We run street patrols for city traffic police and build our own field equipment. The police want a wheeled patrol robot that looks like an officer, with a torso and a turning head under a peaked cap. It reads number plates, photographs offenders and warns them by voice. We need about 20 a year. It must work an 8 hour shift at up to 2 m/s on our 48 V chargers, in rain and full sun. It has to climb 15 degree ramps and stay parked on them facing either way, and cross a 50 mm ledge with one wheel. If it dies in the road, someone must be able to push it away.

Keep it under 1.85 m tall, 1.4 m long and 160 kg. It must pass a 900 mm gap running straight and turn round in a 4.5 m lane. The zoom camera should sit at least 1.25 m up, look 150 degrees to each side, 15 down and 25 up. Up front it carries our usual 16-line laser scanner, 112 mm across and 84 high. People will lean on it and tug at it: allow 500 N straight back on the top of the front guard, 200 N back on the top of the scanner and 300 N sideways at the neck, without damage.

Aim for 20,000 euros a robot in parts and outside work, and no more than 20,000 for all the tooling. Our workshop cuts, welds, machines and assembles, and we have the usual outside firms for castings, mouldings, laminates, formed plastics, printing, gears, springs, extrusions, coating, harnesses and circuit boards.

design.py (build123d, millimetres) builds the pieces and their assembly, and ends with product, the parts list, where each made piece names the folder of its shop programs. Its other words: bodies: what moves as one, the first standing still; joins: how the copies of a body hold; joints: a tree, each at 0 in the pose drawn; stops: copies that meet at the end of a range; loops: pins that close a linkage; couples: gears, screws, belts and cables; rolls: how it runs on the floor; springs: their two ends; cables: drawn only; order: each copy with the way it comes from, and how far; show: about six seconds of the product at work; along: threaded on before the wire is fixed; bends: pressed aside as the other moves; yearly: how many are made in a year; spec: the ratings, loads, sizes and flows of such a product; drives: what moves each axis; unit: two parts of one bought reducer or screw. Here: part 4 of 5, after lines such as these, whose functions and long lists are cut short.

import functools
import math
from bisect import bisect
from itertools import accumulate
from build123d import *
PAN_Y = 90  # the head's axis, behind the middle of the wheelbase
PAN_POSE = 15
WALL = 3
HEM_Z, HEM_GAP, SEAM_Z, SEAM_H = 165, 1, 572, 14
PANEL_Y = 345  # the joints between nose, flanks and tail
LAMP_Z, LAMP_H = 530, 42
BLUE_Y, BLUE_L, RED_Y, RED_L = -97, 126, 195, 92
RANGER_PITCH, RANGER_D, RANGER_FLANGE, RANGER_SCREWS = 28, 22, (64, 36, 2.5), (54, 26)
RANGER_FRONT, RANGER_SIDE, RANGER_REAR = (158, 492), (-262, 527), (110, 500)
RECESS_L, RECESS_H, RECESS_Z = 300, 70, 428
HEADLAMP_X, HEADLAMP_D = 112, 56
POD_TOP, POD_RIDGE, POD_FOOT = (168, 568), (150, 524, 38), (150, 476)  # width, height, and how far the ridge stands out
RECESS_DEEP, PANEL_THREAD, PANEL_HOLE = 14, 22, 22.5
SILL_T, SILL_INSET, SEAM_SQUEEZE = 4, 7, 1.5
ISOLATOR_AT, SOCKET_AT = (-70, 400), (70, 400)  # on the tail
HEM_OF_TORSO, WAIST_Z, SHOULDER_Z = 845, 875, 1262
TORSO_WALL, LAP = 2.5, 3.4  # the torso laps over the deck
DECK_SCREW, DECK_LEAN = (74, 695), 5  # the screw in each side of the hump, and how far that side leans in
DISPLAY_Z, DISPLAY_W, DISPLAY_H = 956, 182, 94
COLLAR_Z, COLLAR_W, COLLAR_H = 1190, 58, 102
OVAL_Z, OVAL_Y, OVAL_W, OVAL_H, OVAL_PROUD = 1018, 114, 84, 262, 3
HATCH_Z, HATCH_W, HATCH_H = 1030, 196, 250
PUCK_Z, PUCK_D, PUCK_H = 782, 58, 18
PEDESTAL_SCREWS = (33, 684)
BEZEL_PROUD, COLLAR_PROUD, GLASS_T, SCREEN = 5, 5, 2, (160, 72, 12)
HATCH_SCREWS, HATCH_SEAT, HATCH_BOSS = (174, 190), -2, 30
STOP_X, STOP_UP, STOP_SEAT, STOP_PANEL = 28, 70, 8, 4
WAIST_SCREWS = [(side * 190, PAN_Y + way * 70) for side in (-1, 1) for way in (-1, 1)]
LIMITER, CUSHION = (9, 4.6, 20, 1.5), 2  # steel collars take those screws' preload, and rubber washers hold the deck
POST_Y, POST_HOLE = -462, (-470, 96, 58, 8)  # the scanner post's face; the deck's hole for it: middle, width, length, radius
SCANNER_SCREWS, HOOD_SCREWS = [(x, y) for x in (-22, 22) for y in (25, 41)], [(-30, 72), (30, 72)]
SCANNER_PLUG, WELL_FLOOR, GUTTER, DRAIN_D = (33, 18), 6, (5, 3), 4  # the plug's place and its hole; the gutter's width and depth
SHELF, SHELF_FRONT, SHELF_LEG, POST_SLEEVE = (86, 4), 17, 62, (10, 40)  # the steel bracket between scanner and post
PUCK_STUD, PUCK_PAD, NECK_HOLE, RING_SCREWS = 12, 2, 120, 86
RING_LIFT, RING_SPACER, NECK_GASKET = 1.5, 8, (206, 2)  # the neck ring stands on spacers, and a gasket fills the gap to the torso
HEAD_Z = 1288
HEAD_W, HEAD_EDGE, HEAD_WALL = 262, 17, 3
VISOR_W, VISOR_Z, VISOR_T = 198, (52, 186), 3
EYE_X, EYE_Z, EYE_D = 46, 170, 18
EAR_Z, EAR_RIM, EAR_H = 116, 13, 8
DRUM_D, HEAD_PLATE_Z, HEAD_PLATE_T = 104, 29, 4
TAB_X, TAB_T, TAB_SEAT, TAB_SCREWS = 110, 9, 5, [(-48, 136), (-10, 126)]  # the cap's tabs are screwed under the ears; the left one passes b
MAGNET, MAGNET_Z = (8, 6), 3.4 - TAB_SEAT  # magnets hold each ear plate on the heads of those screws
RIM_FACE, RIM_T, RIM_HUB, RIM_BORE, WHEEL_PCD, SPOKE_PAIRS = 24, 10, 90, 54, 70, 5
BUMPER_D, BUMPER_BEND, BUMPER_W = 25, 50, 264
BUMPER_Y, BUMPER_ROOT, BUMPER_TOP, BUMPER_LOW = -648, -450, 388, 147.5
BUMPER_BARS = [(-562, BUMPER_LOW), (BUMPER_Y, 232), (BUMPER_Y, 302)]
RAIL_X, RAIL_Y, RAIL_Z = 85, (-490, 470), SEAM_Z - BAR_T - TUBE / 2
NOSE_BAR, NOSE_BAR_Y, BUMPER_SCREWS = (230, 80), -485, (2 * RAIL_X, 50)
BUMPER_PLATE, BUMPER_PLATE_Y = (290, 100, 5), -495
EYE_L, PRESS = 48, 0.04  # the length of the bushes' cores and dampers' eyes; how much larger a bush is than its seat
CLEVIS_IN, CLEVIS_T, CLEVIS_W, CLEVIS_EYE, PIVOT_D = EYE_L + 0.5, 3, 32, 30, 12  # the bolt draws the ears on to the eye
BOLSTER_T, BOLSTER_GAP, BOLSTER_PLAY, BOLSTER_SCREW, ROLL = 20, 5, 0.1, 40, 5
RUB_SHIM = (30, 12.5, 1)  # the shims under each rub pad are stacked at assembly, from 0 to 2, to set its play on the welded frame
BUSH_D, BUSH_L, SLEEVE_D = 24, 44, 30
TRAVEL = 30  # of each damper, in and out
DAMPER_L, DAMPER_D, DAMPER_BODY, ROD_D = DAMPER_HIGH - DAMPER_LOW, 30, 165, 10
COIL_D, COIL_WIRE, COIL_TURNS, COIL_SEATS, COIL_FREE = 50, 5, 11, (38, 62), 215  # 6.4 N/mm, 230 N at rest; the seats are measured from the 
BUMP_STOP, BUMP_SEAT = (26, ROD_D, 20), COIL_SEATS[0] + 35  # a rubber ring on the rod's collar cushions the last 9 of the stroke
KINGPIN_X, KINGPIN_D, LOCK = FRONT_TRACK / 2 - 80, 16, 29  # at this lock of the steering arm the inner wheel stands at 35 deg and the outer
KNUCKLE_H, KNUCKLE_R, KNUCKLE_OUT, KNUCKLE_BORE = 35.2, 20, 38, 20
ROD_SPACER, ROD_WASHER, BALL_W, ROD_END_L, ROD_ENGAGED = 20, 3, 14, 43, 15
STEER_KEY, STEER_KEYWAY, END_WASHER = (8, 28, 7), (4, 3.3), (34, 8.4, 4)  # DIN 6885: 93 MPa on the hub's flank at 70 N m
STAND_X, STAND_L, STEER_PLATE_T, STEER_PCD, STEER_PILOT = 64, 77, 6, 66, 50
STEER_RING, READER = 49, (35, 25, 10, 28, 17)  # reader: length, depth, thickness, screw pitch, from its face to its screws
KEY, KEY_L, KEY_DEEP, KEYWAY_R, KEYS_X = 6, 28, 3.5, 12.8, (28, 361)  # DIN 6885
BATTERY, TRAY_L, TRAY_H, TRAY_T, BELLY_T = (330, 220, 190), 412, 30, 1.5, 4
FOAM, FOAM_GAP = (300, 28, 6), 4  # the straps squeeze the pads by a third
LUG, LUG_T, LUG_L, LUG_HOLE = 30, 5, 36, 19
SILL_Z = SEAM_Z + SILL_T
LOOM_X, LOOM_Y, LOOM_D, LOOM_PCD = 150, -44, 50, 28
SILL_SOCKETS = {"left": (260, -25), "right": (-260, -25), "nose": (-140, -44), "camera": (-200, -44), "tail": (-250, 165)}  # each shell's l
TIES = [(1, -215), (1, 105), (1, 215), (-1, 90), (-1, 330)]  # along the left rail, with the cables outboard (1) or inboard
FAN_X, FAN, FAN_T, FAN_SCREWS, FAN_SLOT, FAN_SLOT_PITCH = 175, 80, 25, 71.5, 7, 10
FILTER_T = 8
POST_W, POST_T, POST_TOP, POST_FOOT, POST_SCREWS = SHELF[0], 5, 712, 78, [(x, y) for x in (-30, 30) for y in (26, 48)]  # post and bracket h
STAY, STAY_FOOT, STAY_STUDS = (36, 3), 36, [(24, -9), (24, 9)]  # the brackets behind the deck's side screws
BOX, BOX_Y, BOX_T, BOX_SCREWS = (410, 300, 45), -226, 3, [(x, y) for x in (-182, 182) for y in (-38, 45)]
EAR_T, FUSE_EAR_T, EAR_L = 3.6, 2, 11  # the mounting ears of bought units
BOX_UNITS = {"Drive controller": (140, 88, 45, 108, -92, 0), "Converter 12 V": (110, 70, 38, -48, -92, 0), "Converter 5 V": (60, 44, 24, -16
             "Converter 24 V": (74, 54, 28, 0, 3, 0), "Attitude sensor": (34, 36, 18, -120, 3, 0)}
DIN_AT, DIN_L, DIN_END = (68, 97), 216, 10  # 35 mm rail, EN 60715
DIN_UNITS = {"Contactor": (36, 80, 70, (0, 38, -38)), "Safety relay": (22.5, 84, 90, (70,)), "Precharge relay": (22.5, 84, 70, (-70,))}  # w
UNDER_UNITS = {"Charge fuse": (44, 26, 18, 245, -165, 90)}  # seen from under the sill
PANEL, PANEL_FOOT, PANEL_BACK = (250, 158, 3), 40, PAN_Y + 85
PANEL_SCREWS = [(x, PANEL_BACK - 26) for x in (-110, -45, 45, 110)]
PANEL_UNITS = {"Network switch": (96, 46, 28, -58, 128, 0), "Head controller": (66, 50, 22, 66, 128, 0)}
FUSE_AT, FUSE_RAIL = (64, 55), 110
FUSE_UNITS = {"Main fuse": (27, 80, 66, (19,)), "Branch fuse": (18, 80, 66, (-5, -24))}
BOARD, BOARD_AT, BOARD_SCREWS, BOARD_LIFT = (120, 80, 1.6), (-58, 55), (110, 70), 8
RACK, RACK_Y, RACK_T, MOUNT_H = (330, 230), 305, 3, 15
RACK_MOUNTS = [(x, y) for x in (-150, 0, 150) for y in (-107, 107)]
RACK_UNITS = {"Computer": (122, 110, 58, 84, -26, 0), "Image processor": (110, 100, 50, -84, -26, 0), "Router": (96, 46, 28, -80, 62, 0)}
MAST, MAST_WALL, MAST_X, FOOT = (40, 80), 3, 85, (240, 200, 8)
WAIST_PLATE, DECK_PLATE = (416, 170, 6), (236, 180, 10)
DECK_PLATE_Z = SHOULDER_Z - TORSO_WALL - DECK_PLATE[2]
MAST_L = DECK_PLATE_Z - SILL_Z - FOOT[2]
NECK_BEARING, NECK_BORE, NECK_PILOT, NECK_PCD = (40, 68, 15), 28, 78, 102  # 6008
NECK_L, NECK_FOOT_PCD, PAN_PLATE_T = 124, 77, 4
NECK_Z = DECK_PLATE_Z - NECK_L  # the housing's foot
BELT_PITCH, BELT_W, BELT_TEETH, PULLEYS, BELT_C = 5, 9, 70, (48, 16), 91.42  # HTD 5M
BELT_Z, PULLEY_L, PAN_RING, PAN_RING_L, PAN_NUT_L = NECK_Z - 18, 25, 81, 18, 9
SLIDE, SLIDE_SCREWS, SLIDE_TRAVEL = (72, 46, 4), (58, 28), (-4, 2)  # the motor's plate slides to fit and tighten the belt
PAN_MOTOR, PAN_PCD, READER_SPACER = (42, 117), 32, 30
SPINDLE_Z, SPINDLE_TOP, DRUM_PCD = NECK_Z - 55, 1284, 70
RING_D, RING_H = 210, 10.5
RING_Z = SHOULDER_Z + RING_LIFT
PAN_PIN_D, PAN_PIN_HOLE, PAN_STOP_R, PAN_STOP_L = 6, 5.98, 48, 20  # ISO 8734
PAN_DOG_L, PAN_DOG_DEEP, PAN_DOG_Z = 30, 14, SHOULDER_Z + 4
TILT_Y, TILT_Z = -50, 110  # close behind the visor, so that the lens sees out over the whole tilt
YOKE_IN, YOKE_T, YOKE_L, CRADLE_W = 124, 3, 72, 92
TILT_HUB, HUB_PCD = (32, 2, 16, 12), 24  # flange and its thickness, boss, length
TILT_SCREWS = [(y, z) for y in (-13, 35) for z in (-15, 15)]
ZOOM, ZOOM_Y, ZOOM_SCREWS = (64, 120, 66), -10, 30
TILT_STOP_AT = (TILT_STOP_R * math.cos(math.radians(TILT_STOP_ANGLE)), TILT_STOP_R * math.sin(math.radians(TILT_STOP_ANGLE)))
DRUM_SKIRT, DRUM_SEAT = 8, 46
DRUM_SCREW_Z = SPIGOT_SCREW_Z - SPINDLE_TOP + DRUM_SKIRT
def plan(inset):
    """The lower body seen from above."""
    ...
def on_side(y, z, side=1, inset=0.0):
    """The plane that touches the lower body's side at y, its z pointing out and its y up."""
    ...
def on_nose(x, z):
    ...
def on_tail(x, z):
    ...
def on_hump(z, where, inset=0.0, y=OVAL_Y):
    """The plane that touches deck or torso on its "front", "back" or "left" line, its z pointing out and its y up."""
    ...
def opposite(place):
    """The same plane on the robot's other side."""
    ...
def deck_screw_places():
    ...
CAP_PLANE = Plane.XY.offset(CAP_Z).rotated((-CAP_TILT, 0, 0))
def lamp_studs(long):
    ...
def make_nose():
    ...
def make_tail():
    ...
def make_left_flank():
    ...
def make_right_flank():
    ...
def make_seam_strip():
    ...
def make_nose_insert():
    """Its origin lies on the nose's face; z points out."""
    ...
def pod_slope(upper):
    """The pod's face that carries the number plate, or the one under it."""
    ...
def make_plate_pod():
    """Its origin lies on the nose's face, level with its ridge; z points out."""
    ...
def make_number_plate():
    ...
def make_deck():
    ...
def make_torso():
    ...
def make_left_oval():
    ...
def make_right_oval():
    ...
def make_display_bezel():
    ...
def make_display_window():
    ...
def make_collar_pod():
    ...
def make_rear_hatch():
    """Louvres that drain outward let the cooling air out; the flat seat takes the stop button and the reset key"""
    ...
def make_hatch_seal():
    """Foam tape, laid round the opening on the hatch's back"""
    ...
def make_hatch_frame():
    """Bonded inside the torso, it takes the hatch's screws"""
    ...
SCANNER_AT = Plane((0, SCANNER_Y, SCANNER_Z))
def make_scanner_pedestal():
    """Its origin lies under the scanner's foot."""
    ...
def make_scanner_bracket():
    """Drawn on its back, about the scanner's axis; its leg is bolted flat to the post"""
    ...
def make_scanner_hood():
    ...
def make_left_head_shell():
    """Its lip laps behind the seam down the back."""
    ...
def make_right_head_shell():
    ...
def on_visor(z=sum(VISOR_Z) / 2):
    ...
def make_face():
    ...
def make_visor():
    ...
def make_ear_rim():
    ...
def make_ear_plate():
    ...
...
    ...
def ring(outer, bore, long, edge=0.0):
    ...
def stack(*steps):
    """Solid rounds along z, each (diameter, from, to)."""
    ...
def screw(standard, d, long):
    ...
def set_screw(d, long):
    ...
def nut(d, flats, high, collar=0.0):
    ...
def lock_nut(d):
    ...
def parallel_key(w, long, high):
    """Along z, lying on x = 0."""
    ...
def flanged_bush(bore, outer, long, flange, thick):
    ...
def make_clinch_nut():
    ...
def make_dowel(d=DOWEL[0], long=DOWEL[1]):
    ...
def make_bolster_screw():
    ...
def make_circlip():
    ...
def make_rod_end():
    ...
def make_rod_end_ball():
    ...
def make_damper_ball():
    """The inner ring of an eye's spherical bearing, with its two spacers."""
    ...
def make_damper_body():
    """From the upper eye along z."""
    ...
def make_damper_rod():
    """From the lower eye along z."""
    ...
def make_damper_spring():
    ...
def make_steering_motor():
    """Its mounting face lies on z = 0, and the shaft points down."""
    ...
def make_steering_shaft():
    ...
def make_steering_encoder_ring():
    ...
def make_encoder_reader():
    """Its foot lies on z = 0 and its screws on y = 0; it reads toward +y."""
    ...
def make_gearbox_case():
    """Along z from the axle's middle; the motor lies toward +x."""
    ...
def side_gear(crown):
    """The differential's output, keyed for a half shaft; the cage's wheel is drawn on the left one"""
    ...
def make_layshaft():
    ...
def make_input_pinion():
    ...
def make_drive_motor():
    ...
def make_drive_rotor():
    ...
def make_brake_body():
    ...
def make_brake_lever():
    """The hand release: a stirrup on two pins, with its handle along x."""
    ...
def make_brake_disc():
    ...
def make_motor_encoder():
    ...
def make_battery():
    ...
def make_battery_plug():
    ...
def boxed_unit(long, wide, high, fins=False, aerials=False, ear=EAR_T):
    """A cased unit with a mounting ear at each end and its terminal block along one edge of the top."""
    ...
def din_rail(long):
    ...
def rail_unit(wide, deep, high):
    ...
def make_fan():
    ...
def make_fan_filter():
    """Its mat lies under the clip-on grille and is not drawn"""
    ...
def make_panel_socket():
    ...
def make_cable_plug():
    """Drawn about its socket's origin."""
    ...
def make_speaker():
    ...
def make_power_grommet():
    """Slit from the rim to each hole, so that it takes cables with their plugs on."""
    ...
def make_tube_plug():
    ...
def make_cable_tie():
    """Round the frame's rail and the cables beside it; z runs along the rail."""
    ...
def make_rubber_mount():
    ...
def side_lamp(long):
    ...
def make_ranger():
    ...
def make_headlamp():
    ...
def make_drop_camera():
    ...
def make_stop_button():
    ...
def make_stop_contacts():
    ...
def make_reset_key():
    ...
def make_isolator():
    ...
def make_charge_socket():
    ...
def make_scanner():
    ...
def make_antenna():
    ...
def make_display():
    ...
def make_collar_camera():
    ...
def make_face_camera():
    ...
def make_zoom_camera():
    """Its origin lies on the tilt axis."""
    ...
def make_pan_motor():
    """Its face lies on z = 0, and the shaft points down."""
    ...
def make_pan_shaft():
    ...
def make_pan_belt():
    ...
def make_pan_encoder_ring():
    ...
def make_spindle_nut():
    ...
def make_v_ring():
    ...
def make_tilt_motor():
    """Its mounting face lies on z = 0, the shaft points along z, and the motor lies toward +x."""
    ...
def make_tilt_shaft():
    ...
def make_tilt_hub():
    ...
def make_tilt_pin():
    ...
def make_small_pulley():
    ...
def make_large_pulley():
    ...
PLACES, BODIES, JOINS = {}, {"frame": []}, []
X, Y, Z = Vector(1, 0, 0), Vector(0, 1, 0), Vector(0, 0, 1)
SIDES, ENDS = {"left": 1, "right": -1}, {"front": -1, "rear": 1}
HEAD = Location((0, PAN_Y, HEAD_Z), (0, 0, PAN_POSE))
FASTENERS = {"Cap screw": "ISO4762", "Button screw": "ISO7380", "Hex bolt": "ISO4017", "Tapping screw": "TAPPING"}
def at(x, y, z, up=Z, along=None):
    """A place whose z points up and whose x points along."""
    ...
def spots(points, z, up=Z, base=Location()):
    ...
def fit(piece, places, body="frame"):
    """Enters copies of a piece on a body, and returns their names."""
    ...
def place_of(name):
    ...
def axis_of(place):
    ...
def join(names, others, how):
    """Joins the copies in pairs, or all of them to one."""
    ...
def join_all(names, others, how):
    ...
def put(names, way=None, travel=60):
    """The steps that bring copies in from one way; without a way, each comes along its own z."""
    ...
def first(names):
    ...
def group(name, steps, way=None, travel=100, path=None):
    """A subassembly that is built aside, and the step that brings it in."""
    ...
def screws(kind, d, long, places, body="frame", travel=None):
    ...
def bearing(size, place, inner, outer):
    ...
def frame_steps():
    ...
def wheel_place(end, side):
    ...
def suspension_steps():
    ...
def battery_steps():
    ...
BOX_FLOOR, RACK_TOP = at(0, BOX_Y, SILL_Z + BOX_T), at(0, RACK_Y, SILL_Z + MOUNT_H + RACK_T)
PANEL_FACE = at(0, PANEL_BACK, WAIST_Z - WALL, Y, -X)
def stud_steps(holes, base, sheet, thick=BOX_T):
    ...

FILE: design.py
def unit_steps(units, base, sheet, thick=BOX_T, ear=EAR_T):
    steps = stud_steps(ear_holes(units), base, sheet, thick) + put([fit(name, base * Location((x, y, 0), (0, 0, turn)))[0] for name, (*_, x, y, turn) in units.items()])
    return steps + put(fit("Lock nut M4", spots(ear_holes(units), ear, Z, base)), travel=70)


def rail_steps(piece, middle, long, units, base, sheet):
    rail, holes = fit(piece, spots([middle], 0, Z, base)), rail_holes(middle, long)
    steps = stud_steps(holes, base, sheet) + put(rail) + put(fit("Lock nut M4", spots(holes, 1, Z, base)))
    for name, (*_, places) in units.items():
        steps += put(join(fit(name, spots(about([middle], [(x, 0) for x in places]), 0, Z, base)), rail, "snap"))
    return steps


def control_box_steps():
    box = fit("Control box", at(0, BOX_Y, SILL_Z))
    return first(box) + rail_steps("Mounting rail", DIN_AT, DIN_L, DIN_UNITS, BOX_FLOOR, box) + unit_steps(BOX_UNITS, BOX_FLOOR, box)


def service_panel_steps():
    panel, lift = fit("Service panel", at(*PANEL_FACE.position, -Y)), BOARD_LIFT - PANEL[2]
    steps = first(panel) + put(join(fit("Standoff", spots(BOARD_HOLES, -PANEL[2], Z, PANEL_FACE)), panel, "press"), -Y, 15)
    steps += put(fit("Lamp board", spots([BOARD_AT], lift, Z, PANEL_FACE))) + screws("Cap screw", 3, 8, spots(BOARD_HOLES, lift + BOARD[2], Z, PANEL_FACE))
    steps += rail_steps("Fuse rail", FUSE_AT, FUSE_RAIL, FUSE_UNITS, PANEL_FACE, panel) + unit_steps(PANEL_UNITS, PANEL_FACE, panel)
    return group("service panel", steps, Y) + screws("Button screw", 6, 10, spots(PANEL_SCREWS, PANEL_FACE.position.Z + PANEL[2]))


def mast_steps():
    foot = fit("Mast foot", at(0, PAN_Y, SILL_Z))
    posts = join(fit("Mast post", spots([(MAST_X, PAN_Y), (-MAST_X, PAN_Y)], DECK_PLATE_Z - MAST_L / 2)), foot, "weld")
    waist = join_all(fit("Waist plate", at(0, PAN_Y, WAIST_Z - WALL - WAIST_PLATE[2])), posts, "weld")
    return first(foot) + put(posts) + put(waist, Z, 400) + put(join_all(fit("Shoulder plate", at(0, PAN_Y, DECK_PLATE_Z)), posts, "weld"))


def sill_steps():
    sill = fit("Sill", at(0, 0, SEAM_Z))
    post = put(fit("Scanner post", at(0, POST_Y, SILL_Z))) + screws("Button screw", 6, 20, spots(POST_HOLES, SILL_Z + POST_T)) + put(fit("Lock nut M6", spots(POST_HOLES, SEAM_Z, -Z)), travel=20)
    built = first(sill) + stud_steps(SILL_STUDS, at(0, 0, SILL_Z), sill, SILL_T) + put(join(fit("Clinch nut", spots(lug_holes("arch"), SILL_Z)), sill, "press"), travel=10)
    built += unit_steps(UNDER_UNITS, at(0, 0, SEAM_Z, -Z), sill, SILL_T, FUSE_EAR_T) + post
    sockets = spots(SILL_SOCKETS.values(), SEAM_Z, -Z)
    for place in sockets:
        built += panel_part_steps("Panel socket", place, "Panel nut M22", SILL_T)
    backing = [place for place in lug_places("sill") if abs(place.position.Y) < PANEL_Y]
    built += put(fit("Shell lug", backing), -Z, 20) + screws("Button screw", 5, 10, [place * Pos(LUG_HOLE, 0, SILL_T) for place in backing])
    steps = group("sill", built, Z) + screws("Button screw", 8, 12, spots(BEARER_HOLES[:2] + BEARER_HOLES[-2:], SILL_Z))
    steps += put(join(fit("Power grommet", at(LOOM_X, LOOM_Y, SEAM_Z)), sill, "snap"), travel=20)
    from_side = lambda names: [{"put": [name], "path": [list(Z * -70), list(X * math.copysign(300, place_of(name).position.X))]} for name in names]
    steps += from_side(fit("Cable plug", sockets) + fit("Fan filter", spots(FANS, SEAM_Z, -Z)) + fit("Cap screw M4x12", spots(FILTER_HOLES, SEAM_Z - FILTER_T, -Z)))
    steps += put(fit("Deck stay", [at(s * STAY_X, DECK_SCREW[0], SILL_Z, Z, X * s) for s in SIDES.values()])) + put(fit("Lock nut M4", spots(STAY_HOLES, SILL_Z + STAY[1])), travel=20)
    steps += put(fit("Fan", spots(FANS, SILL_Z))) + screws("Cap screw", 4, 30, spots(FAN_HOLES, SILL_Z + FAN_T))
    steps += put(fit("Speaker", spots(SPEAKERS, SILL_Z))) + put(fit("Lock nut M4", spots(SPEAKER_HOLES, SILL_Z + 2)))
    steps += group("control box", control_box_steps(), Z) + put(fit("Lock nut M4", spots(BOX_SCREWS, 0, Z, BOX_FLOOR)))
    steps += group("mast", mast_steps(), Z) + screws("Cap screw", 8, 20, spots(BEARER_HOLES[2:-2], SILL_Z + FOOT[2])) + service_panel_steps()
    steps += [{"put": join(fit("Cable tie", [at(RAIL_X, y, RAIL_Z, Y * side, X * side) for side, y in TIES]), ["Frame rail-1"], "tie"), "in_place": "tied"}]
    steps += put(fit("Rubber mount", spots(RACK_MOUNTS, -MOUNT_H - RACK_T, Z, RACK_TOP)), travel=20)
    tray = fit("Electronics tray", RACK_TOP * Pos(0, 0, -RACK_T))
    return steps + group("electronics tray", first(tray) + unit_steps(RACK_UNITS, RACK_TOP, tray), Z) + screws("Cap screw", 4, 8, spots(RACK_MOUNTS, 0, Z, RACK_TOP))


def behind(place, points):
    """The places on the inside of the lower body's wall, behind points of a plane that touches its skin."""
    wall = plan(WALL).outer_wire()
    spot = lambda x: place.from_local_coords((x + math.copysign(4, x), 0, 0))
    return [place.location * at(x, y, -wall.distance_to((spot(x).X, spot(x).Y, 0)), -Z) for x, y in points]


def shell_steps(piece, belongs, rangers):
    """A shell of the lower body with its bonded lugs and its rangers."""
    shell = fit(piece, Location())
    steps = first(shell)
    for lug, row in (("Flank lug", "arch"), ("Shell lug", "hem")) if "flank" in piece else (("Shell lug", "sill"),):
        for place in lug_places(row):
            if belongs(place.position):
                steps += put(join(fit(lug, place), shell, "glue"), Plane(place).x_dir, 20)
    for place in rangers:
        steps += put(fit("Ranger", place.location), travel=30) + screws("Button screw", 3, 12, spots(grid(*RANGER_SCREWS), RANGER_FLANGE[2], Z, place.location))
        steps += put(fit("Lock nut M3", behind(place, grid(*RANGER_SCREWS))), travel=10)
    return shell, steps


def panel_part_steps(piece, place, nut_name, thick, body="frame"):
    return put(fit(piece, place, body)) + put(fit(nut_name, place * at(0, 0, -thick, -Z), body), travel=50)


def lower_body_steps():
    flanks = []
    for side, s in SIDES.items():
        _, built = shell_steps(f"{side.title()} flank", lambda p: abs(p.Y) < PANEL_Y and p.X * s > 0, [on_side(*RANGER_SIDE, s)])
        for piece, y, long in (("Blue lamp", BLUE_Y, BLUE_L), ("Red lamp", RED_Y, RED_L)):
            place = on_side(y, LAMP_Z, s)
            seats = behind(place, lamp_studs(long))
            built += put(fit(piece, place.location), travel=30) + put(fit("Washer M4", seats), travel=12) + put(fit("Lock nut M4", [seat * Pos(0, 0, 0.8) for seat in seats]), travel=12)
        flanks += group(f"{side} flank", built, X * s, 150)
    nose, built = shell_steps("Nose", lambda p: p.Y < -PANEL_Y, [on_nose(s * RANGER_FRONT[0], RANGER_FRONT[1]) for s in (1, -1)])
    recess, ridge = on_nose(0, RECESS_Z).location, on_nose(0, POD_RIDGE[1]).location
    built += put(join(fit("Nose insert", recess), nose, "glue"))
    for s in (1, -1):
        built += panel_part_steps("Headlamp", recess * Pos(s * HEADLAMP_X, 0, -RECESS_DEEP), "Panel nut M22", 3)
    pod = join(fit("Plate pod", ridge), nose, "glue")
    built += put(pod) + put(join(fit("Number plate", ridge * pod_slope(True).location) + fit("Drop camera", ridge * pod_slope(False).location), pod, "glue"), travel=30)
    steps = group("nose", built, -Y, 260)
    _, built = shell_steps("Tail", lambda p: p.Y > PANEL_Y, [on_tail(s * RANGER_REAR[0], RANGER_REAR[1]) for s in (1, -1)])
    built += panel_part_steps("Isolator", on_tail(*ISOLATOR_AT).location, "Panel nut M22", WALL) + panel_part_steps("Charge socket", on_tail(*SOCKET_AT).location, "Panel nut M22", WALL)
    steps += group("tail", built, Y, 220)
    steps += screws("Button screw", 5, 10, spots([(x, y) for x, y in lug_holes("sill") if abs(y) > PANEL_Y], SILL_Z)) + flanks
    return steps + screws("Button screw", 6, 16, spots(lug_holes("arch"), SEAM_Z - LUG_T, -Z), travel=120) + screws("Button screw", 5, 10, spots(lug_holes("hem"), HEM_Z - BELLY_T, -Z))


def bumper_and_wheel_steps():
    hoop = fit("Bumper hoop", Location())
    bars = join(fit("Bumper crossbar", [at(0, y, z, X, Y if z == BUMPER_LOW else Z) for y, z in BUMPER_BARS]), hoop, "weld")
    swung_in = [{**put([bar], -Y, 40)[0], "turn": {"at": [0, y, z], "axis": list(Y), "angle": 20}} for bar, (y, z) in zip(bars[:0:-1], BUMPER_BARS[::-1])]
    under = HEM_Z - BUMPER_PLATE[2]
    plate = join(fit("Bumper plate", at(0, BUMPER_PLATE_Y, under)), hoop, "weld")
    plugs = join(fit("Tube plug", [at(s * BUMPER_W / 2, BUMPER_ROOT, BUMPER_LOW, Y) for s in SIDES.values()]), hoop, "press")
    steps = group("bumper", first(hoop) + put(bars[:1], Y, 140) + swung_in + put(plate) + put(plugs, travel=20), -Z, 260)
    steps += screws("Cap screw", 8, 16, spots(about([(0, NOSE_BAR_Y)], grid(*BUMPER_SCREWS)), under, -Z))
    for end in ENDS:
        for side in SIDES:
            place, body = wheel_place(end, side), f"{side} {end} wheel"
            steps += put(fit("Rim", place, body) + fit("Tyre", place, body), travel=130) + screws("Cap screw", 8, 20, spots(bolt_circle(WHEEL_PCD), RIM_FACE + RIM_T, Z, place), body)
    return steps


def deck_steps():
    deck, roof = fit("Deck", Location()), on_hump(PUCK_Z, "front", LAP).location
    pad = join(fit("Antenna pad", roof), deck, "glue")
    steps = put(join(fit("Seam strip", at(0, 0, SEAM_Z)), ["Sill-1"], "glue"), Z, 800)
    steps += group("deck", first(deck) + put(pad) + put(join(fit("Antenna", roof * Pos(0, 0, PUCK_PAD)), pad, "glue")), Z, 760)
    collar = WAIST_Z - WALL + LIMITER[1]
    steps += put(fit("Rubber washer", spots(WAIST_SCREWS, WAIST_Z)), travel=20) + put(fit("Deck collar", spots(WAIST_SCREWS, collar)), travel=20) + screws("Button screw", 6, 16, spots(WAIST_SCREWS, collar + LIMITER[3]))
    steps += put(fit("Washer M4", [place.location for place in deck_screw_places()]), travel=10) + screws("Button screw", 4, 10, [place.offset(0.8).location for place in deck_screw_places()])
    base = SCANNER_AT.location
    built = first(fit("Scanner pedestal", base)) + put(fit("Scanner", base))
    built += [{"put": fit("Scanner bracket", base * at(0, 0, -WELL_FLOOR, -Z, -X)), "path": [list(Y * 8), list(Z * -110)]}]
    built += screws("Cap screw", 5, 20, spots(SCANNER_SCREWS, -WELL_FLOOR - SHELF[1], -Z, base), travel=110)
    built += put(fit("Scanner hood", base), Z, 100) + screws("Tapping screw", 4.2, 32, spots(HOOD_SCREWS, -WELL_FLOOR, -Z, base))
    seats = [at(s * PEDESTAL_SCREWS[0], POST_Y - SHELF[1], PEDESTAL_SCREWS[1], -Y) for s in (1, -1)]
    return steps + group("scanner", built, Z, 80) + put(fit("Post sleeve", seats), travel=50) + screws("Button screw", 5, 50, [seat * Pos(0, 0, POST_SLEEVE[1]) for seat in seats])


def neck_steps():
    fixed, turned_ = (lambda z: at(0, PAN_Y, z)), (lambda z: Location((0, PAN_Y, z), (0, 0, PAN_POSE)))
    base, motor_y, under = at(0, PAN_Y, 0), PAN_Y + BELT_C, NECK_Z - PAN_PLATE_T
    housing = fit("Neck housing", fixed(NECK_Z))
    low, high = (bearing(6008, fixed(z), "head", "frame") for z in (NECK_Z, DECK_PLATE_Z + 8 - NECK_BEARING[2]))
    join([low[1], high[1]], housing, "press")
    steps = first(housing) + put(low, -Z, 20) + put(fit("Neck spacer", fixed(NECK_Z + NECK_BEARING[2]), "head"), travel=130) + put(high, travel=20)
    steps += put(fit("Spindle", turned_(SPINDLE_Z), "head"), travel=200)
    face = at(0, motor_y, NECK_Z + SLIDE[2])
    motor = first(fit("Pan motor plate", at(0, motor_y, NECK_Z))) + put(fit("Pan motor", face) + fit("Pan motor shaft", face, "pan pulley"), travel=30)
    motor += screws("Cap screw", 4, 10, spots(about([(0, motor_y)], bolt_circle(PAN_PCD)), NECK_Z, -Z))
    drive = first(fit("Pan plate", fixed(under))) + group("pan motor", motor, Z, 30) + screws("Cap screw", 4, 10, spots(about([(0, motor_y)], grid(*SLIDE_SCREWS)), under, -Z))
    drive += put(fit("Small pulley", at(0, motor_y, BELT_Z), "pan pulley"), -Z, 30) + put(fit("Set screw M4x6", at(3 + 6, motor_y, SET_SCREW_Z, X), "pan pulley"), travel=12)
    steps += group("pan drive", drive, -Z, 70) + screws("Cap screw", 4, 12, spots(bolt_circle(NECK_FOOT_PCD), under, -Z, base))
    steps += put(fit("Large pulley", turned_(BELT_Z), "head"), -Z, 70) + put(fit("Set screw M4x6", turned_(SET_SCREW_Z) * at(19 + 6, 0, 0, X), "head"), travel=8)
    steps += [{"put": fit("Pan belt", at(0, PAN_Y, BELT_Z, Z, Y)), "in_place": "wound"}]
    ring_z = NECK_Z - PULLEY_L - PAN_RING_L
    steps += put(fit("Pan encoder ring", turned_(ring_z), "head"), -Z, 40) + put(fit("Spindle nut", turned_(ring_z - PAN_NUT_L), "head"), -Z, 20)
    steps += put(fit("Reader spacer", spots(reader_screws(PAN_RING), under - READER_SPACER, Z, base)), -Y, 30)
    steps += put(fit("Encoder reader", base * Pos(0, reader_screws(PAN_RING)[0][1], under - READER_SPACER)), -Y, 30)
    steps += screws("Cap screw", 3, 45, spots(reader_screws(PAN_RING), under - READER_SPACER - READER[2], -Z, base))
    steps = group("neck", steps, path=[Z * -60, Y * -200]) + screws("Cap screw", 5, 16, spots(bolt_circle(NECK_PCD), DECK_PLATE_Z - 8, -Z, base), travel=190)
    steps += put(join(fit("Pan stop pin", at(0, PAN_Y + PAN_STOP_R, DECK_PLATE_Z)), ["Shoulder plate-1"], "press"), travel=20)
    return steps + put(join(fit("Pan dog pin", turned_(SPINDLE_Z) * pan_dog_place(), "head"), ["Spindle-1"], "press"), travel=20)


def torso_steps():
    torso = fit("Torso", Location())
    left, chest, collar, back = (on_hump(z, where) for z, where in ((OVAL_Z, "left"), (DISPLAY_Z, "front"), (COLLAR_Z, "front"), (HATCH_Z, "back")))
    chest, collar, back = chest.location, collar.location, back.location
    steps = first(torso) + put(join(fit("Left oval", left.location) + fit("Right oval", opposite(left).location), torso, "glue"))
    steps += put(join(fit("Hatch frame", back), torso, "glue"), -axis_of(back), 40)
    bezel, pod = join(fit("Display bezel", chest), torso, "glue"), join(fit("Collar pod", collar), torso, "glue")
    behind_glass = chest * Pos(0, 0, BEZEL_PROUD - GLASS_T)
    steps += put(bezel) + put(fit("Display", behind_glass)) + put(join(fit("Display window", behind_glass), bezel, "glue"))
    steps += group("collar pod", first(pod) + put(join(fit("Collar camera", collar), pod, "glue"), -axis_of(collar), 30), axis_of(collar), 40)
    seat = back * Pos(-STOP_X, STOP_UP, STOP_SEAT)
    hatch = first(fit("Rear hatch", back)) + panel_part_steps("Stop button", seat, "Panel nut M22", STOP_PANEL)
    hatch += panel_part_steps("Reset key", seat * Pos(2 * STOP_X, 0, 0), "Panel nut M22", STOP_PANEL) + put(join(fit("Hatch seal", back), ["Rear hatch-1"], "glue"), -axis_of(back))
    hatch += put(join(fit("Stop contacts", seat), ["Stop button-1"], "snap"), -axis_of(back), 20)
    steps += group("rear hatch", hatch, axis_of(back), 70) + screws("Tapping screw", 4.2, 25, spots(grid(*HATCH_SCREWS), HATCH_SEAT, Z, back))
    steps = group("torso", steps, Z, 470) + put(fit("Ring spacer", spots(bolt_circle(2 * RING_SCREWS), SHOULDER_Z - TORSO_WALL, Z, at(0, PAN_Y, 0))), travel=10)
    steps += put(fit("Neck gasket", at(0, PAN_Y, SHOULDER_Z))) + put(fit("Neck ring", at(0, PAN_Y, RING_Z)))
    return steps + screws("Cap screw", 5, 16, spots(bolt_circle(2 * RING_SCREWS), RING_Z + RING_SEAT, Z, at(0, PAN_Y, 0)))


def head_steps():
    body, across, ahead = "head", Plane(HEAD).x_dir, -Plane(HEAD).y_dir
    level = lambda z: HEAD * Pos(0, 0, z)
    steps = put(join(fit("V-ring", level(RING_Z + RING_H - HEAD_Z), body), ["Spindle-1"], "press"), travel=20)
    drum = level(SPINDLE_TOP - DRUM_SKIRT - HEAD_Z)
    steps += put(fit("Neck drum", drum, body)) + screws("Cap screw", 5, 30, [drum * place * Pos(0, 0, DRUM_SEAT) for place in radial(DRUM_SCREW_Z)], body)
    outlet = HEAD * at(0, 0, HEAD_PLATE_Z, -Z)
    plate = first(fit("Head plate", level(HEAD_PLATE_Z), body)) + panel_part_steps("Panel socket", outlet, "Panel nut M22", HEAD_PLATE_T, body)
    steps += group("head plate", plate + put(fit("Cable plug", outlet, body), travel=20), Z, 70)
    on_axis = lambda x, up, along=None: HEAD * at(x, TILT_Y, TILT_Z, up, along)
    motor, hub, wall = on_axis(YOKE_IN / 2 + YOKE_T, -X, Y), on_axis(CRADLE_W / 2, X), -YOKE_IN / 2 - YOKE_T
    yoke = first(fit("Yoke", level(YOKE_Z), body)) + put(fit("Tilt motor", motor, body) + fit("Tilt motor shaft", motor, "camera"), across, 30)
    yoke += screws("Button screw", 4, 8, spots(TILT_SCREWS, YOKE_T, Z, motor), body)
    steps += group("yoke", yoke, Z) + screws("Cap screw", 5, 16, spots(bolt_circle(DRUM_PCD), YOKE_Z + YOKE_T, Z, HEAD), body)
    under = HEAD * Pos(0, TILT_Y, TILT_Z - CRADLE_LOW)
    cradle = first(fit("Cradle", under, "camera")) + put(fit("Tilt hub", hub, "camera"), travel=20) + screws("Cap screw", 3, 10, spots(bolt_circle(HUB_PCD), TILT_HUB[1], Z, hub), "camera")
    cradle += put(fit("Lock nut M3", spots(bolt_circle(HUB_PCD), -YOKE_T, -Z, hub), "camera"), travel=10) + put(fit("Zoom camera", on_axis(0, Z), "camera"))
    cradle += screws("Button screw", 4, 8, spots([(0, -ZOOM_SCREWS / 2), (0, ZOOM_SCREWS / 2)], 0, -Z, under), "camera")
    steps += group("camera", cradle, path=[across * -10, Z * 90]) + put(fit("Set screw M4x6", hub * at(3 + 6, 0, TILT_HUB[3] - 4, X), "camera"), travel=12)
    steps += put(join(fit("Tilt bush", on_axis(wall, -X), body), ["Yoke-1"], "press"), travel=15)
    for y, z in about([(TILT_Y, TILT_Z)], [(0, 0), TILT_STOP_AT]):  # the pivot and the stop
        steps += put(fit("Lock nut M6", HEAD * at(YOKE_T - CRADLE_W / 2, y, z, X), "camera"), Z, 60) + put(fit("Tilt pin", HEAD * at(wall - 1, y, z, -X), "camera"), travel=35)
    face, glass = fit("Face", HEAD, body), lambda z: HEAD * on_visor(z).offset(-VISOR_T).location
    visor = join(fit("Visor", glass(sum(VISOR_Z) / 2), body), face, "glue")
    steps += group("face", first(face) + put(visor, travel=20) + put(join(fit("Face camera", [glass(EYE_Z) * Pos(s * EYE_X, 0, 0) for s in SIDES.values()], body), visor, "glue"), -ahead, 20), ahead)
    steps += screws("Cap screw", 4, 8, spots(FACE_HOLES, YOKE_Z + 4, Z, HEAD), body)
    shells = {s: fit(f"{side.title()} head shell", HEAD, body) for side, s in SIDES.items()}
    steps += put(shells[1], across, 150) + put(shells[-1], -across, 150) + screws("Tapping screw", 4.2, 16, spots(SHELL_HOLES, YOKE_Z, Z, HEAD), body)
    cap = fit("Cap", HEAD * CAP_PLANE.location, body)
    tabs = join(fit("Cap tab", [HEAD * Pos(s * (TAB_X - TAB_T / 2), 0, 0) for s in SIDES.values()], body), cap, "glue")
    steps += group("cap", first(cap) + put(tabs, -Z, 20) + put(join(fit("Cap peak", HEAD * CAP_PLANE.location, body), cap, "glue"), travel=140), Z, 130)
    for s, shell in shells.items():
        ear = HEAD * at(s * HEAD_W / 2, 0, EAR_Z, X * s, Y)
        rim = join(fit("Ear rim", ear, body), shell, "glue")
        seats = [HEAD * at(s * (HEAD_W / 2 - TAB_SEAT), y, z, X * s) for y, z in TAB_SCREWS]
        heads, plate = fit("Tapping screw 4.2x25", seats, body), fit("Ear plate", ear * Pos(0, 0, 2), body)
        magnets = join(join(fit("Ear magnet", [seat * Pos(0, 0, TAB_SEAT + MAGNET_Z) for seat in seats], body), plate, "glue"), heads, "magnet")
        steps += put(rim, travel=20) + put(heads, travel=30) + group(f"ear {len(PLACES['Ear plate'])}", first(plate) + put(magnets, -axis_of(ear), 10), axis_of(ear), 20)
    return steps


# Screws of chassis, axles and neck drive are set with medium thread locker; none goes on a screw that touches or passes ABS.
# Sealant beds the scanner's foot and its pedestal and closes the head's lap and the gap round the face; lamps and rangers come with their gaskets. None of these is drawn
ORDER = frame_steps() + suspension_steps() + battery_steps() + sill_steps() + lower_body_steps() + bumper_and_wheel_steps() + neck_steps() + deck_steps() + torso_steps() + head_steps()


def copies(piece, shape):
    return [place * shape for place in PLACES[piece]]


if __name__ == "__main__":
    assembly = Compound(children=[
        *copies("Frame rail", make_frame_rail()),  # Frame rail
        *copies("Bearer", make_bearer()),  # Bearer
        *copies("Frame post", make_frame_post()),  # Frame post
        *copies("Nose post", make_nose_post()),  # Nose post
        *copies("Cross tube", make_cross_tube()),  # Cross tube
        *copies("Belly bar", make_belly_bar()),  # Belly bar
        *copies("Nose bar", make_nose_bar()),  # Nose bar
        *copies("Clevis", make_clevis()),  # Clevis
        *copies("Bolster boss", make_bolster_boss()),  # Bolster boss
        *copies("Roll stop", make_roll_stop()),  # Roll stop
        *copies("Bolster", make_bolster()),  # Bolster
        *copies("Rub pad shim", ring(*RUB_SHIM)),  # Rub pad shim
        *copies("Rub pad", make_rub_pad()),  # Rub pad
        *copies("Bolster screw", make_bolster_screw()),  # Bolster screw
        *copies("Front beam", make_front_beam()),  # Front beam
        *copies("Steering stand", make_steering_stand()),  # Steering stand
        *copies("Fork plate", make_fork_plate()),  # Fork plate
        *copies("Swing arm", make_swing_arm()),  # Swing arm
        *copies("Front swing arm", make_front_swing_arm()),  # Front swing arm
        *copies("Pivot sleeve", make_pivot_sleeve()),  # Pivot sleeve
        *copies("Pivot bush", ring(BUSH_D + PRESS, 18.1, BUSH_L)),  # Pivot bush
        *copies("Pivot bush core", ring(18, PIVOT_D + 0.1, EYE_L)),  # Pivot bush core
        *copies("Knuckle", make_knuckle()),  # Knuckle
        *copies("Kingpin bush", flanged_bush(KINGPIN_D + 0.02, KNUCKLE_BORE + PRESS, 10, 26, 2)),  # Kingpin bush
        *copies("Stub axle", make_stub_axle()),  # Stub axle
        *copies("Spring pin", ring(5, 3, 32, 0.3)),  # Spring pin
        *copies("Kingpin", make_kingpin()),  # Kingpin
        *copies("Washer M12", ring(24, 13, 2.5)),  # Washer M12
        *copies("Front hub", make_front_hub()),  # Front hub
        *copies("Bearing 6204 inner ring", ring(28.6, 20, 14)),  # Bearing 6204 inner ring
        *copies("Bearing 6204 outer ring", ring(47, 29.2, 14, 0.3)),  # Bearing 6204 outer ring
        *copies("Hub spacer", make_hub_spacer()),  # Hub spacer
        *copies("Hub collar", make_hub_collar()),  # Hub collar
        *copies("Steering plate", make_steering_plate()),  # Steering plate
        *copies("Steering shaft", make_steering_shaft()),  # Steering shaft
        *copies("Steering motor", make_steering_motor()),  # Steering motor
        *copies("Steering encoder ring", make_steering_encoder_ring()),  # Steering encoder ring
        *copies("Encoder reader", make_encoder_reader()),  # Encoder reader
        *copies("Key 8x28", parallel_key(*STEER_KEY)),  # Key 8x28
        *copies("Shaft end washer", ring(*END_WASHER)),  # Shaft end washer
        *copies("Steering arm", make_steering_arm()),  # Steering arm
        *copies("Tie rod", make_tie_rod()),  # Tie rod
        *copies("Jam nut M10", nut(10, 16, 5)),  # Jam nut M10
        *copies("Rod end", make_rod_end()),  # Rod end
        *copies("Rod end ball", make_rod_end_ball()),  # Rod end ball
        *copies("Rod spacer", ring(15, 10.2, ROD_SPACER)),  # Rod spacer
        *copies("Rod washer", ring(15, 10.2, ROD_WASHER)),  # Rod washer
        *copies("Damper body", make_damper_body()),  # Damper body
        *copies("Damper rod", make_damper_rod()),  # Damper rod
        *copies("Damper spring", make_damper_spring()),  # Damper spring
        *copies("Bump stop", ring(*BUMP_STOP, 1)),  # Bump stop
        *copies("Damper ball", make_damper_ball()),  # Damper ball
        *copies("Input pinion", make_input_pinion()),  # Input pinion
        *copies("Left side gear", side_gear(True)),  # Left side gear
        *copies("Right side gear", side_gear(False)),  # Right side gear
        *copies("Gearbox case", make_gearbox_case()),  # Gearbox case
        *copies("Layshaft", make_layshaft()),  # Layshaft
        *copies("Dowel", make_dowel()),  # Dowel
        *copies("Axle flange", make_axle_flange()),  # Axle flange
        *copies("Axle tube", make_axle_tube()),  # Axle tube
        *copies("Bearing housing", make_bearing_housing()),  # Bearing housing
        *copies("Damper pad", make_damper_pad()),  # Damper pad
        *copies("Half shaft", make_half_shaft()),  # Half shaft
        *copies("Key 6x28", parallel_key(KEY, KEY_L, KEY)),  # Key 6x28
        *copies("Circlip", make_circlip()),  # Circlip
        *copies("Shaft seal", ring(47.3, 30, 7)),  # Shaft seal
        *copies("Rear hub", make_rear_hub()),  # Rear hub
        *copies("Drive motor", make_drive_motor()),  # Drive motor
        *copies("Drive rotor", make_drive_rotor()),  # Drive rotor
        *copies("Brake", make_brake_body()),  # Brake
        *copies("Brake disc", make_brake_disc()),  # Brake disc
        *copies("Brake lever", make_brake_lever()),  # Brake lever
        *copies("Motor encoder", make_motor_encoder()),  # Motor encoder
        *copies("Belly plate", make_belly_plate()),  # Belly plate
        *copies("Battery tray", make_battery_tray()),  # Battery tray
        *copies("Battery", make_battery()),  # Battery
        *copies("Battery pad", holed_plate(FOAM, 0)),  # Battery pad

        *copies("Battery strap", make_battery_strap()),  # Battery strap
        *copies("Battery plug", make_battery_plug()),  # Battery plug
        *copies("Strap stud", stack((5, 0, 12))),  # Strap stud
        *copies("Clinch nut", make_clinch_nut()),  # Clinch nut
        *copies("Sill", make_sill()),  # Sill
        *copies("Scanner post", make_scanner_post()),  # Scanner post
        *copies("Stud", stack((4, 0, 12))),  # Stud
        *copies("Power grommet", make_power_grommet()),  # Power grommet
        *copies("Panel socket", make_panel_socket()),  # Panel socket
        *copies("Cable plug", make_cable_plug()),  # Cable plug
        *copies("Charge fuse", boxed_unit(*UNDER_UNITS["Charge fuse"][:3], ear=FUSE_EAR_T)),  # Charge fuse
        *copies("Deck stay", make_deck_stay()),  # Deck stay
        *copies("Fan filter", make_fan_filter()),  # Fan filter
        *copies("Fan", make_fan()),  # Fan
        *copies("Speaker", make_speaker()),  # Speaker
        *copies("Control box", make_control_box()),  # Control box
        *copies("Mounting rail", din_rail(DIN_L)),  # Mounting rail
        *copies("Contactor", rail_unit(*DIN_UNITS["Contactor"][:3])),  # Contactor
        *copies("Safety relay", rail_unit(*DIN_UNITS["Safety relay"][:3])),  # Safety relay
        *copies("Precharge relay", rail_unit(*DIN_UNITS["Precharge relay"][:3])),  # Precharge relay
        *copies("Drive controller", boxed_unit(*BOX_UNITS["Drive controller"][:3], fins=True)),  # Drive controller
        *copies("Converter 12 V", boxed_unit(*BOX_UNITS["Converter 12 V"][:3], fins=True)),  # Converter 12 V
        *copies("Converter 5 V", boxed_unit(*BOX_UNITS["Converter 5 V"][:3])),  # Converter 5 V
        *copies("Steering controller", boxed_unit(*BOX_UNITS["Steering controller"][:3])),  # Steering controller
        *copies("Converter 24 V", boxed_unit(*BOX_UNITS["Converter 24 V"][:3], fins=True)),  # Converter 24 V
        *copies("Attitude sensor", boxed_unit(*BOX_UNITS["Attitude sensor"][:3])),  # Attitude sensor
        *copies("Mast foot", make_mast_foot()),  # Mast foot
        *copies("Mast post", make_mast_post()),  # Mast post
        *copies("Waist plate", make_waist_plate()),  # Waist plate
        *copies("Shoulder plate", make_shoulder_plate()),  # Shoulder plate
        *copies("Service panel", make_service_panel()),  # Service panel
        *copies("Standoff", ring(4.2, 3, BOARD_LIFT)),  # Standoff
        *copies("Lamp board", make_lamp_board()),  # Lamp board
        *copies("Fuse rail", din_rail(FUSE_RAIL)),  # Fuse rail
        *copies("Main fuse", rail_unit(*FUSE_UNITS["Main fuse"][:3])),  # Main fuse
        *copies("Branch fuse", rail_unit(*FUSE_UNITS["Branch fuse"][:3])),  # Branch fuse
        *copies("Network switch", boxed_unit(*PANEL_UNITS["Network switch"][:3])),  # Network switch
        *copies("Head controller", boxed_unit(*PANEL_UNITS["Head controller"][:3])),  # Head controller
        *copies("Cable tie", make_cable_tie()),  # Cable tie
        *copies("Rubber mount", make_rubber_mount()),  # Rubber mount
        *copies("Electronics tray", make_electronics_tray()),  # Electronics tray
        *copies("Computer", boxed_unit(*RACK_UNITS["Computer"][:3], fins=True)),  # Computer
        *copies("Image processor", boxed_unit(*RACK_UNITS["Image processor"][:3], fins=True)),  # Image processor
        *copies("Router", boxed_unit(*RACK_UNITS["Router"][:3], aerials=True)),  # Router
        *copies("Left flank", make_left_flank()),  # Left flank
        *copies("Shell lug", make_shell_lug()),  # Shell lug
        *copies("Flank lug", make_flank_lug()),  # Flank lug
        *copies("Ranger", make_ranger()),  # Ranger
        *copies("Blue lamp", side_lamp(BLUE_L)),  # Blue lamp
        *copies("Red lamp", side_lamp(RED_L)),  # Red lamp
        *copies("Right flank", make_right_flank()),  # Right flank
        *copies("Nose", make_nose()),  # Nose
        *copies("Nose insert", make_nose_insert()),  # Nose insert
        *copies("Headlamp", make_headlamp()),  # Headlamp
        *copies("Panel nut M22", nut(PANEL_THREAD, 27, 3)),  # Panel nut M22
        *copies("Plate pod", make_plate_pod()),  # Plate pod
        *copies("Number plate", make_number_plate()),  # Number plate
        *copies("Drop camera", make_drop_camera()),  # Drop camera
        *copies("Tail", make_tail()),  # Tail
        *copies("Isolator", make_isolator()),  # Isolator
        *copies("Charge socket", make_charge_socket()),  # Charge socket
        *copies("Bumper hoop", make_bumper_hoop()),  # Bumper hoop
        *copies("Bumper crossbar", make_bumper_crossbar()),  # Bumper crossbar
        *copies("Bumper plate", make_bumper_plate()),  # Bumper plate
        *copies("Tube plug", make_tube_plug()),  # Tube plug
        *copies("Rim", make_rim()),  # Rim
        *copies("Tyre", make_tyre()),  # Tyre
        *copies("Neck housing", make_neck_housing()),  # Neck housing
        *copies("Bearing 6008 inner ring", ring(49.6, 40, 15)),  # Bearing 6008 inner ring
        *copies("Bearing 6008 outer ring", ring(68, 50.2, 15, 0.3)),  # Bearing 6008 outer ring
        *copies("Neck spacer", make_neck_spacer()),  # Neck spacer
        *copies("Spindle", make_spindle()),  # Spindle
        *copies("Pan motor plate", make_pan_motor_plate()),  # Pan motor plate
        *copies("Pan motor", make_pan_motor()),  # Pan motor
        *copies("Pan motor shaft", make_pan_shaft()),  # Pan motor shaft
        *copies("Pan plate", make_pan_plate()),  # Pan plate
        *copies("Small pulley", make_small_pulley()),  # Small pulley
        *copies("Large pulley", make_large_pulley()),  # Large pulley
        *copies("Pan belt", make_pan_belt()),  # Pan belt
        *copies("Pan encoder ring", make_pan_encoder_ring()),  # Pan encoder ring
        *copies("Spindle nut", make_spindle_nut()),  # Spindle nut
        *copies("Pan stop pin", make_dowel(PAN_PIN_D, PAN_STOP_L)),  # Pan stop pin
        *copies("Pan dog pin", make_dowel(PAN_PIN_D, PAN_DOG_L)),  # Pan dog pin
        *copies("Reader spacer", ring(6, 3.2, READER_SPACER)),  # Reader spacer
        *copies("Deck", make_deck()),  # Deck
        *copies("Antenna pad", ring(PUCK_D - 2, PUCK_STUD + 1, PUCK_PAD)),  # Antenna pad
        *copies("Seam strip", make_seam_strip()),  # Seam strip
        *copies("Antenna", make_antenna()),  # Antenna
        *copies("Washer M4", ring(9, 4.3, 0.8)),  # Washer M4
        *copies("Rubber washer", ring(LIMITER[2], LIMITER[0], CUSHION)),  # Rubber washer
        *copies("Deck collar", flanged_bush(6.4, *LIMITER)),  # Deck collar
        *copies("Scanner bracket", make_scanner_bracket()),  # Scanner bracket
        *copies("Post sleeve", ring(POST_SLEEVE[0], 5.3, POST_SLEEVE[1])),  # Post sleeve
        *copies("Scanner pedestal", make_scanner_pedestal()),  # Scanner pedestal
        *copies("Scanner", make_scanner()),  # Scanner
        *copies("Scanner hood", make_scanner_hood()),  # Scanner hood
        *copies("Torso", make_torso()),  # Torso
        *copies("Left oval", make_left_oval()),  # Left oval
        *copies("Right oval", make_right_oval()),  # Right oval
        *copies("Hatch frame", make_hatch_frame()),  # Hatch frame
        *copies("Display bezel", make_display_bezel()),  # Display bezel
        *copies("Collar pod", make_collar_pod()),  # Collar pod
        *copies("Display", make_display()),  # Display
        *copies("Display window", make_display_window()),  # Display window
        *copies("Collar camera", make_collar_camera()),  # Collar camera
        *copies("Rear hatch", make_rear_hatch()),  # Rear hatch
        *copies("Stop button", make_stop_button()),  # Stop button
        *copies("Stop contacts", make_stop_contacts()),  # Stop contacts
        *copies("Reset key", make_reset_key()),  # Reset key
        *copies("Hatch seal", make_hatch_seal()),  # Hatch seal
        *copies("Ring spacer", ring(RING_SPACER, 5.3, TORSO_WALL + RING_LIFT)),  # Ring spacer
        *copies("Neck gasket", make_neck_gasket()),  # Neck gasket
        *copies("Neck ring", make_neck_ring()),  # Neck ring
        *copies("V-ring", make_v_ring()),  # V-ring
        *copies("Neck drum", make_neck_drum()),  # Neck drum
        *copies("Head plate", make_head_plate()),  # Head plate
        *copies("Yoke", make_yoke()),  # Yoke
        *copies("Tilt motor", make_tilt_motor()),  # Tilt motor
        *copies("Tilt motor shaft", make_tilt_shaft()),  # Tilt motor shaft
        *copies("Cradle", make_cradle()),  # Cradle
        *copies("Tilt hub", make_tilt_hub()),  # Tilt hub
        *copies("Zoom camera", make_zoom_camera()),  # Zoom camera
        *copies("Tilt bush", flanged_bush(8.03, 10 + PRESS, 4.5, 15, 1)),  # Tilt bush
        *copies("Tilt pin", make_tilt_pin()),  # Tilt pin
        *copies("Face", make_face()),  # Face
        *copies("Visor", make_visor()),  # Visor
        *copies("Face camera", make_face_camera()),  # Face camera
        *copies("Left head shell", make_left_head_shell()),  # Left head shell
        *copies("Right head shell", make_right_head_shell()),  # Right head shell
        *copies("Cap", make_cap()),  # Cap
        *copies("Cap tab", make_cap_tab()),  # Cap tab
        *copies("Cap peak", make_cap_peak()),  # Cap peak
        *copies("Ear rim", make_ear_rim()),  # Ear rim
        *copies("Ear plate", make_ear_plate()),  # Ear plate
        *copies("Ear magnet", stack((MAGNET[0], 0, MAGNET[1]))),  # Ear magnet
        *copies("Button screw M3x12", screw("ISO7380", 3, 12)),  # Button screw M3x12
        *copies("Button screw M4x8", screw("ISO7380", 4, 8)),  # Button screw M4x8
        *copies("Button screw M4x10", screw("ISO7380", 4, 10)),  # Button screw M4x10
        *copies("Button screw M5x10", screw("ISO7380", 5, 10)),  # Button screw M5x10
        *copies("Button screw M5x50", screw("ISO7380", 5, 50)),  # Button screw M5x50
        *copies("Button screw M6x10", screw("ISO7380", 6, 10)),  # Button screw M6x10
        *copies("Button screw M6x12", screw("ISO7380", 6, 12)),  # Button screw M6x12
        *copies("Button screw M6x16", screw("ISO7380", 6, 16)),  # Button screw M6x16
        *copies("Button screw M6x20", screw("ISO7380", 6, 20)),  # Button screw M6x20
        *copies("Button screw M8x12", screw("ISO7380", 8, 12)),  # Button screw M8x12
        *copies("Cap screw M3x8", screw("ISO4762", 3, 8)),  # Cap screw M3x8
        *copies("Cap screw M3x10", screw("ISO4762", 3, 10)),  # Cap screw M3x10
        *copies("Cap screw M3x14", screw("ISO4762", 3, 14)),  # Cap screw M3x14
        *copies("Cap screw M3x45", screw("ISO4762", 3, 45)),  # Cap screw M3x45
        *copies("Cap screw M4x8", screw("ISO4762", 4, 8)),  # Cap screw M4x8
        *copies("Cap screw M4x10", screw("ISO4762", 4, 10)),  # Cap screw M4x10
        *copies("Cap screw M4x12", screw("ISO4762", 4, 12)),  # Cap screw M4x12
        *copies("Cap screw M4x30", screw("ISO4762", 4, 30)),  # Cap screw M4x30
        *copies("Cap screw M5x16", screw("ISO4762", 5, 16)),  # Cap screw M5x16
        *copies("Cap screw M5x20", screw("ISO4762", 5, 20)),  # Cap screw M5x20
        *copies("Cap screw M5x30", screw("ISO4762", 5, 30)),  # Cap screw M5x30
        *copies("Cap screw M5x50", screw("ISO4762", 5, 50)),  # Cap screw M5x50
        *copies("Cap screw M6x16", screw("ISO4762", 6, 16)),  # Cap screw M6x16
        *copies("Cap screw M6x100", screw("ISO4762", 6, 100)),  # Cap screw M6x100
        *copies("Cap screw M8x16", screw("ISO4762", 8, 16)),  # Cap screw M8x16
        *copies("Cap screw M8x20", screw("ISO4762", 8, 20)),  # Cap screw M8x20
        *copies("Hex bolt M10x35", screw("ISO4017", 10, 35)),  # Hex bolt M10x35
        *copies("Hex bolt M10x50", screw("ISO4017", 10, 50)),  # Hex bolt M10x50
        *copies("Hex bolt M12x70", screw("ISO4017", 12, 70)),  # Hex bolt M12x70
        *copies("Lock nut M3", lock_nut(3)),  # Lock nut M3
        *copies("Lock nut M4", lock_nut(4)),  # Lock nut M4
        *copies("Lock nut M5", lock_nut(5)),  # Lock nut M5
        *copies("Lock nut M6", lock_nut(6)),  # Lock nut M6
        *copies("Lock nut M12", lock_nut(12)),  # Lock nut M12
        *copies("Lock nut M16", lock_nut(16)),  # Lock nut M16
        *copies("Set screw M4x6", set_screw(4, 6)),  # Set screw M4x6
        *copies("Tapping screw 4.2x16", screw("TAPPING", 4.2, 16)),  # Tapping screw 4.2x16
        *copies("Tapping screw 4.2x25", screw("TAPPING", 4.2, 25)),  # Tapping screw 4.2x25
        *copies("Tapping screw 4.2x32", screw("TAPPING", 4.2, 32)),  # Tapping screw 4.2x32
    ])


# ================================================================ the product
def made(material, finish, *names):
    return {name: {"folder": name.lower().replace(" ", "_"), "material": material, "finish": finish} for name in names}


def bought(what, finish, grams, material="steel", threads=()):
    return {"bought": what, "finish": finish, "material": material, "grams": grams, **({"threads": list(threads)} if threads else {})}


def thread(d, start, end, points=((0, 0),), pitch=None, male=False):
    return [{"male": male, "d": d, "pitch": pitch or COARSE[d], "from": [x, y, start], "to": [x, y, end]} for x, y in points]


def cross_thread(d, start, end, z):
    return [{"male": False, "d": d, "pitch": COARSE[d], "from": [start, 0, z], "to": [end, 0, z]}]


def standard(name):
    kind, _, size = name.rpartition(" ")
    return {"bought": f"{({**FASTENERS, 'Set screw': 'ISO4026', 'Lock nut': 'ISO10511'})[kind]} {size}"}


WHITE, BLACK, YELLOW = "white paint", "black paint", "#dbe65a paint"
MADE = {
    **made("mild steel S235", BLACK, "Frame rail", "Bearer", "Frame post", "Nose post", "Cross tube", "Belly bar", "Nose bar", "Clevis", "Front beam", "Steering stand", "Fork plate", "Swing arm", "Pivot sleeve",
           "Axle flange", "Axle tube", "Bearing housing", "Damper pad", "Bumper hoop", "Bumper crossbar", "Bumper plate"),
    **made("mild steel S235", "zinc steel", "Steering plate", "Scanner post", "Pan motor plate", "Hub spacer", "Hub collar"),
    **made("steel DC01", "zinc steel", "Battery tray", "Battery strap"),
    **made("steel C45", "zinc steel", "Knuckle", "Stub axle", "Front hub", "Rear hub"),
    **made("alloy steel 42CrMo4", "steel", "Kingpin", "Half shaft"),
    **made("alloy steel 42CrMo4", "zinc steel", "Steering arm"),
    **made("stainless steel 303", "stainless steel", "Tie rod"),
    **made("aluminium 5052-H32", "aluminium", "Belly plate", "Sill", "Service panel", "Control box", "Electronics tray", "Head plate"),
    **made("aluminium 5052-H32", "black anodised aluminium", "Yoke", "Cradle"),
    **made("aluminium 5052-H32", WHITE, "Number plate"),
    **made("aluminium 6061-T6", "aluminium", "Mast foot", "Mast post", "Waist plate", "Shoulder plate", "Shell lug", "Pan plate", "Neck housing", "Neck spacer", "Spindle"),
    **made("aluminium 6061-T6", BLACK, "Neck drum"),
    **made("acetal (POM)", "black plastic", "Neck ring"),
    **made("ABS", WHITE, "Nose", "Tail", "Left flank", "Right flank", "Deck"),
    **made("ABS", YELLOW, "Torso"),
    **made("PA12", WHITE, "Plate pod", "Scanner pedestal", "Scanner hood", "Left oval", "Right oval", "Ear plate"),
    **made("PA12", BLACK, "Nose insert", "Display bezel", "Collar pod", "Ear rim"),
    **made("PA12", "white plastic", "Hatch frame", "Cap tab"),
    **made("PA12", YELLOW, "Rear hatch"),
    **made("resin", WHITE, "Cap"),  # too wide to lie on the filament printer's bed; no screw goes into it
    **made("ASA", WHITE, "Left head shell", "Right head shell"),
    **made("ASA", BLACK, "Face"),
    **made("ASA", "#1b2238 paint", "Cap peak"),
    **made("acrylic", "#14181e plastic", "Visor", "Display window"),
    **made("FR4", "green", "Lamp board"),
    **made("mild steel S235", BLACK, "Bolster boss", "Roll stop", "Bolster", "Front swing arm"),
    **made("mild steel S235", "zinc steel", "Scanner bracket", "Deck stay"),
    **made("aluminium 6061-T6", "aluminium", "Flank lug"),
    **made("acetal (POM)", "black plastic", "Rub pad"),
    **made("foam", "black rubber", "Neck gasket"),
}

WHEEL = "pneumatic wheel 15 x 5.5 - 8 on a cast aluminium rim, 150 kg"
DAMPER = f"coil-over damper, {DAMPER_L:g} between spherical eyes, {2 * TRAVEL} stroke, spring 6.4 N/mm of {COIL_FREE} free length, bump stop 70 Shore A"
GEARS = "differential gearbox 30:1, 200 N m"
DRIVE_MOTOR = "brushless motor 48 V 1000 W, 3000 rpm, 3.2 N m, IP65"
BRAKE = "spring-applied brake 24 V 25 W, 8 N m, IP65, with latching hand release and its microswitch"
STEERING_MOTOR = "planetary gear motor 12 V 220 W, 100:1, 50 N m at 18 A, 100 N m at 36 A, shaft 25, IP65"
PAN_GEAR_MOTOR = "planetary gear motor 42 mm, 24 V 30 W, 110 rpm, 2.7 N m"
TILT_GEAR_MOTOR = "worm gear motor 24 V 8 W with encoder, 10 rpm, 3.5 N m"
ROD_END, PIVOT_BUSH, STOP = "rod end M10 female, ISO 12240-4", "bonded rubber bush 12 x 24 x 48", "emergency stop button 22 mm with two break contacts"
PACK = "sealed lithium-ion pack 48 V 60 Ah, IP67, with protection board, thermistor, 60 A fuse and keyed latching plug"
BOUGHT = {
    "Tyre": bought(WHEEL, "black rubber", 2900, "rubber"), "Rim": bought(WHEEL, "aluminium", 1400, "aluminium"),
    "Damper body": bought(DAMPER, BLACK, 280), "Damper rod": bought(DAMPER, "chrome", 140), "Damper spring": bought(DAMPER, "#2f7fd6 paint", 280, "spring steel"),
    "Damper ball": bought(DAMPER, "steel", 50), "Bump stop": bought(DAMPER, "black rubber", 11, "rubber NBR"),
    "Rub pad shim": bought("shim washers 12.5 x 30 of 0.1 and 0.5, stacked to 1", "stainless steel", 5, "stainless steel"),
    "Bolster screw": bought(f"shoulder screw ISO 7379, 16 x {BOLSTER_SCREW}, M12", "blackened steel", 110, threads=thread(12, -BOLSTER_SCREW, -BOLSTER_SCREW - 18, male=True)),
    # the rubber between a bush's sleeve and its core twists, and is drawn as a running fit
    "Pivot bush": bought(PIVOT_BUSH, "steel", 40), "Pivot bush core": bought(PIVOT_BUSH, "steel", 50),
    "Kingpin bush": bought("flanged sintered bronze bush 16 x 20 x 12", "bronze", 13, "sintered bronze"),
    "Spring pin": bought("slotted spring pin ISO 8752 5 x 32", "blackened steel", 3, "spring steel"),
    "Strap stud": {"bought": "STUD M5x12"}, "Clinch nut": {"bought": "CLINCH M6"}, "Dowel": {"bought": "ISO2338 6x16"},
    "Washer M4": {"bought": "ISO7089 M4"}, "Washer M12": {"bought": "ISO7089 M12"}, "Jam nut M10": {"bought": "ISO4035 M10"}, "Standoff": {"bought": "STANDOFF M3x8"}, "Stud": {"bought": "STUD M4x12"},
    "Bearing 6204 inner ring": {"bought": "BEARING 6204"}, "Bearing 6204 outer ring": {"bought": "BEARING 6204"},
    "Bearing 6008 inner ring": bought("ball bearing 6008-2RS, 40 x 68 x 15", "steel", 70), "Bearing 6008 outer ring": bought("ball bearing 6008-2RS, 40 x 68 x 15", "steel", 120),
    "Key 8x28": bought("parallel key DIN 6885 A 8 x 7 x 28", "steel", 12), "Key 6x28": bought("parallel key DIN 6885 A 6 x 6 x 28", "steel", 8),
    "Circlip": {**bought("bore circlip DIN 472 47 x 1.75", "blackened steel", 6, "spring steel"), "flexible": True},
    "Shaft seal": bought("rotary shaft seal 30 x 47 x 7, type A", "black rubber", 14, "rubber NBR"),
    "Rod end": bought(ROD_END, "zinc steel", 60, threads=cross_thread(10, ROD_END_L, ROD_END_L - 20, 0)), "Rod end ball": bought(ROD_END, "steel", 16),
    "Rod spacer": bought("spacer sleeve 10.2 x 15 x 20", "zinc steel", 15), "Rod washer": bought("spacer sleeve 10.2 x 15 x 3", "zinc steel", 2),
    "Reader spacer": bought("spacer sleeve 3.2 x 6 x 30", "aluminium", 2, "aluminium"),
    "Shaft end washer": bought("heavy washer 8.4 x 34 x 4", "zinc steel", 27), "Post sleeve": bought("spacer sleeve 5.3 x 10 x 40", "zinc steel", 18), "Ring spacer": bought("spacer sleeve 5.3 x 8 x 4", "zinc steel", 1),
    "Deck collar": bought("flanged spacer sleeve 6.4 x 9 x 4.6, flange 20", "zinc steel", 4), "Rubber washer": bought("rubber washer 9 x 20 x 2", "black rubber", 1, "rubber EPDM"),
    "Steering motor": bought(STEERING_MOTOR, BLACK, 2900, threads=thread(6, 0, 12, bolt_circle(STEER_PCD))),
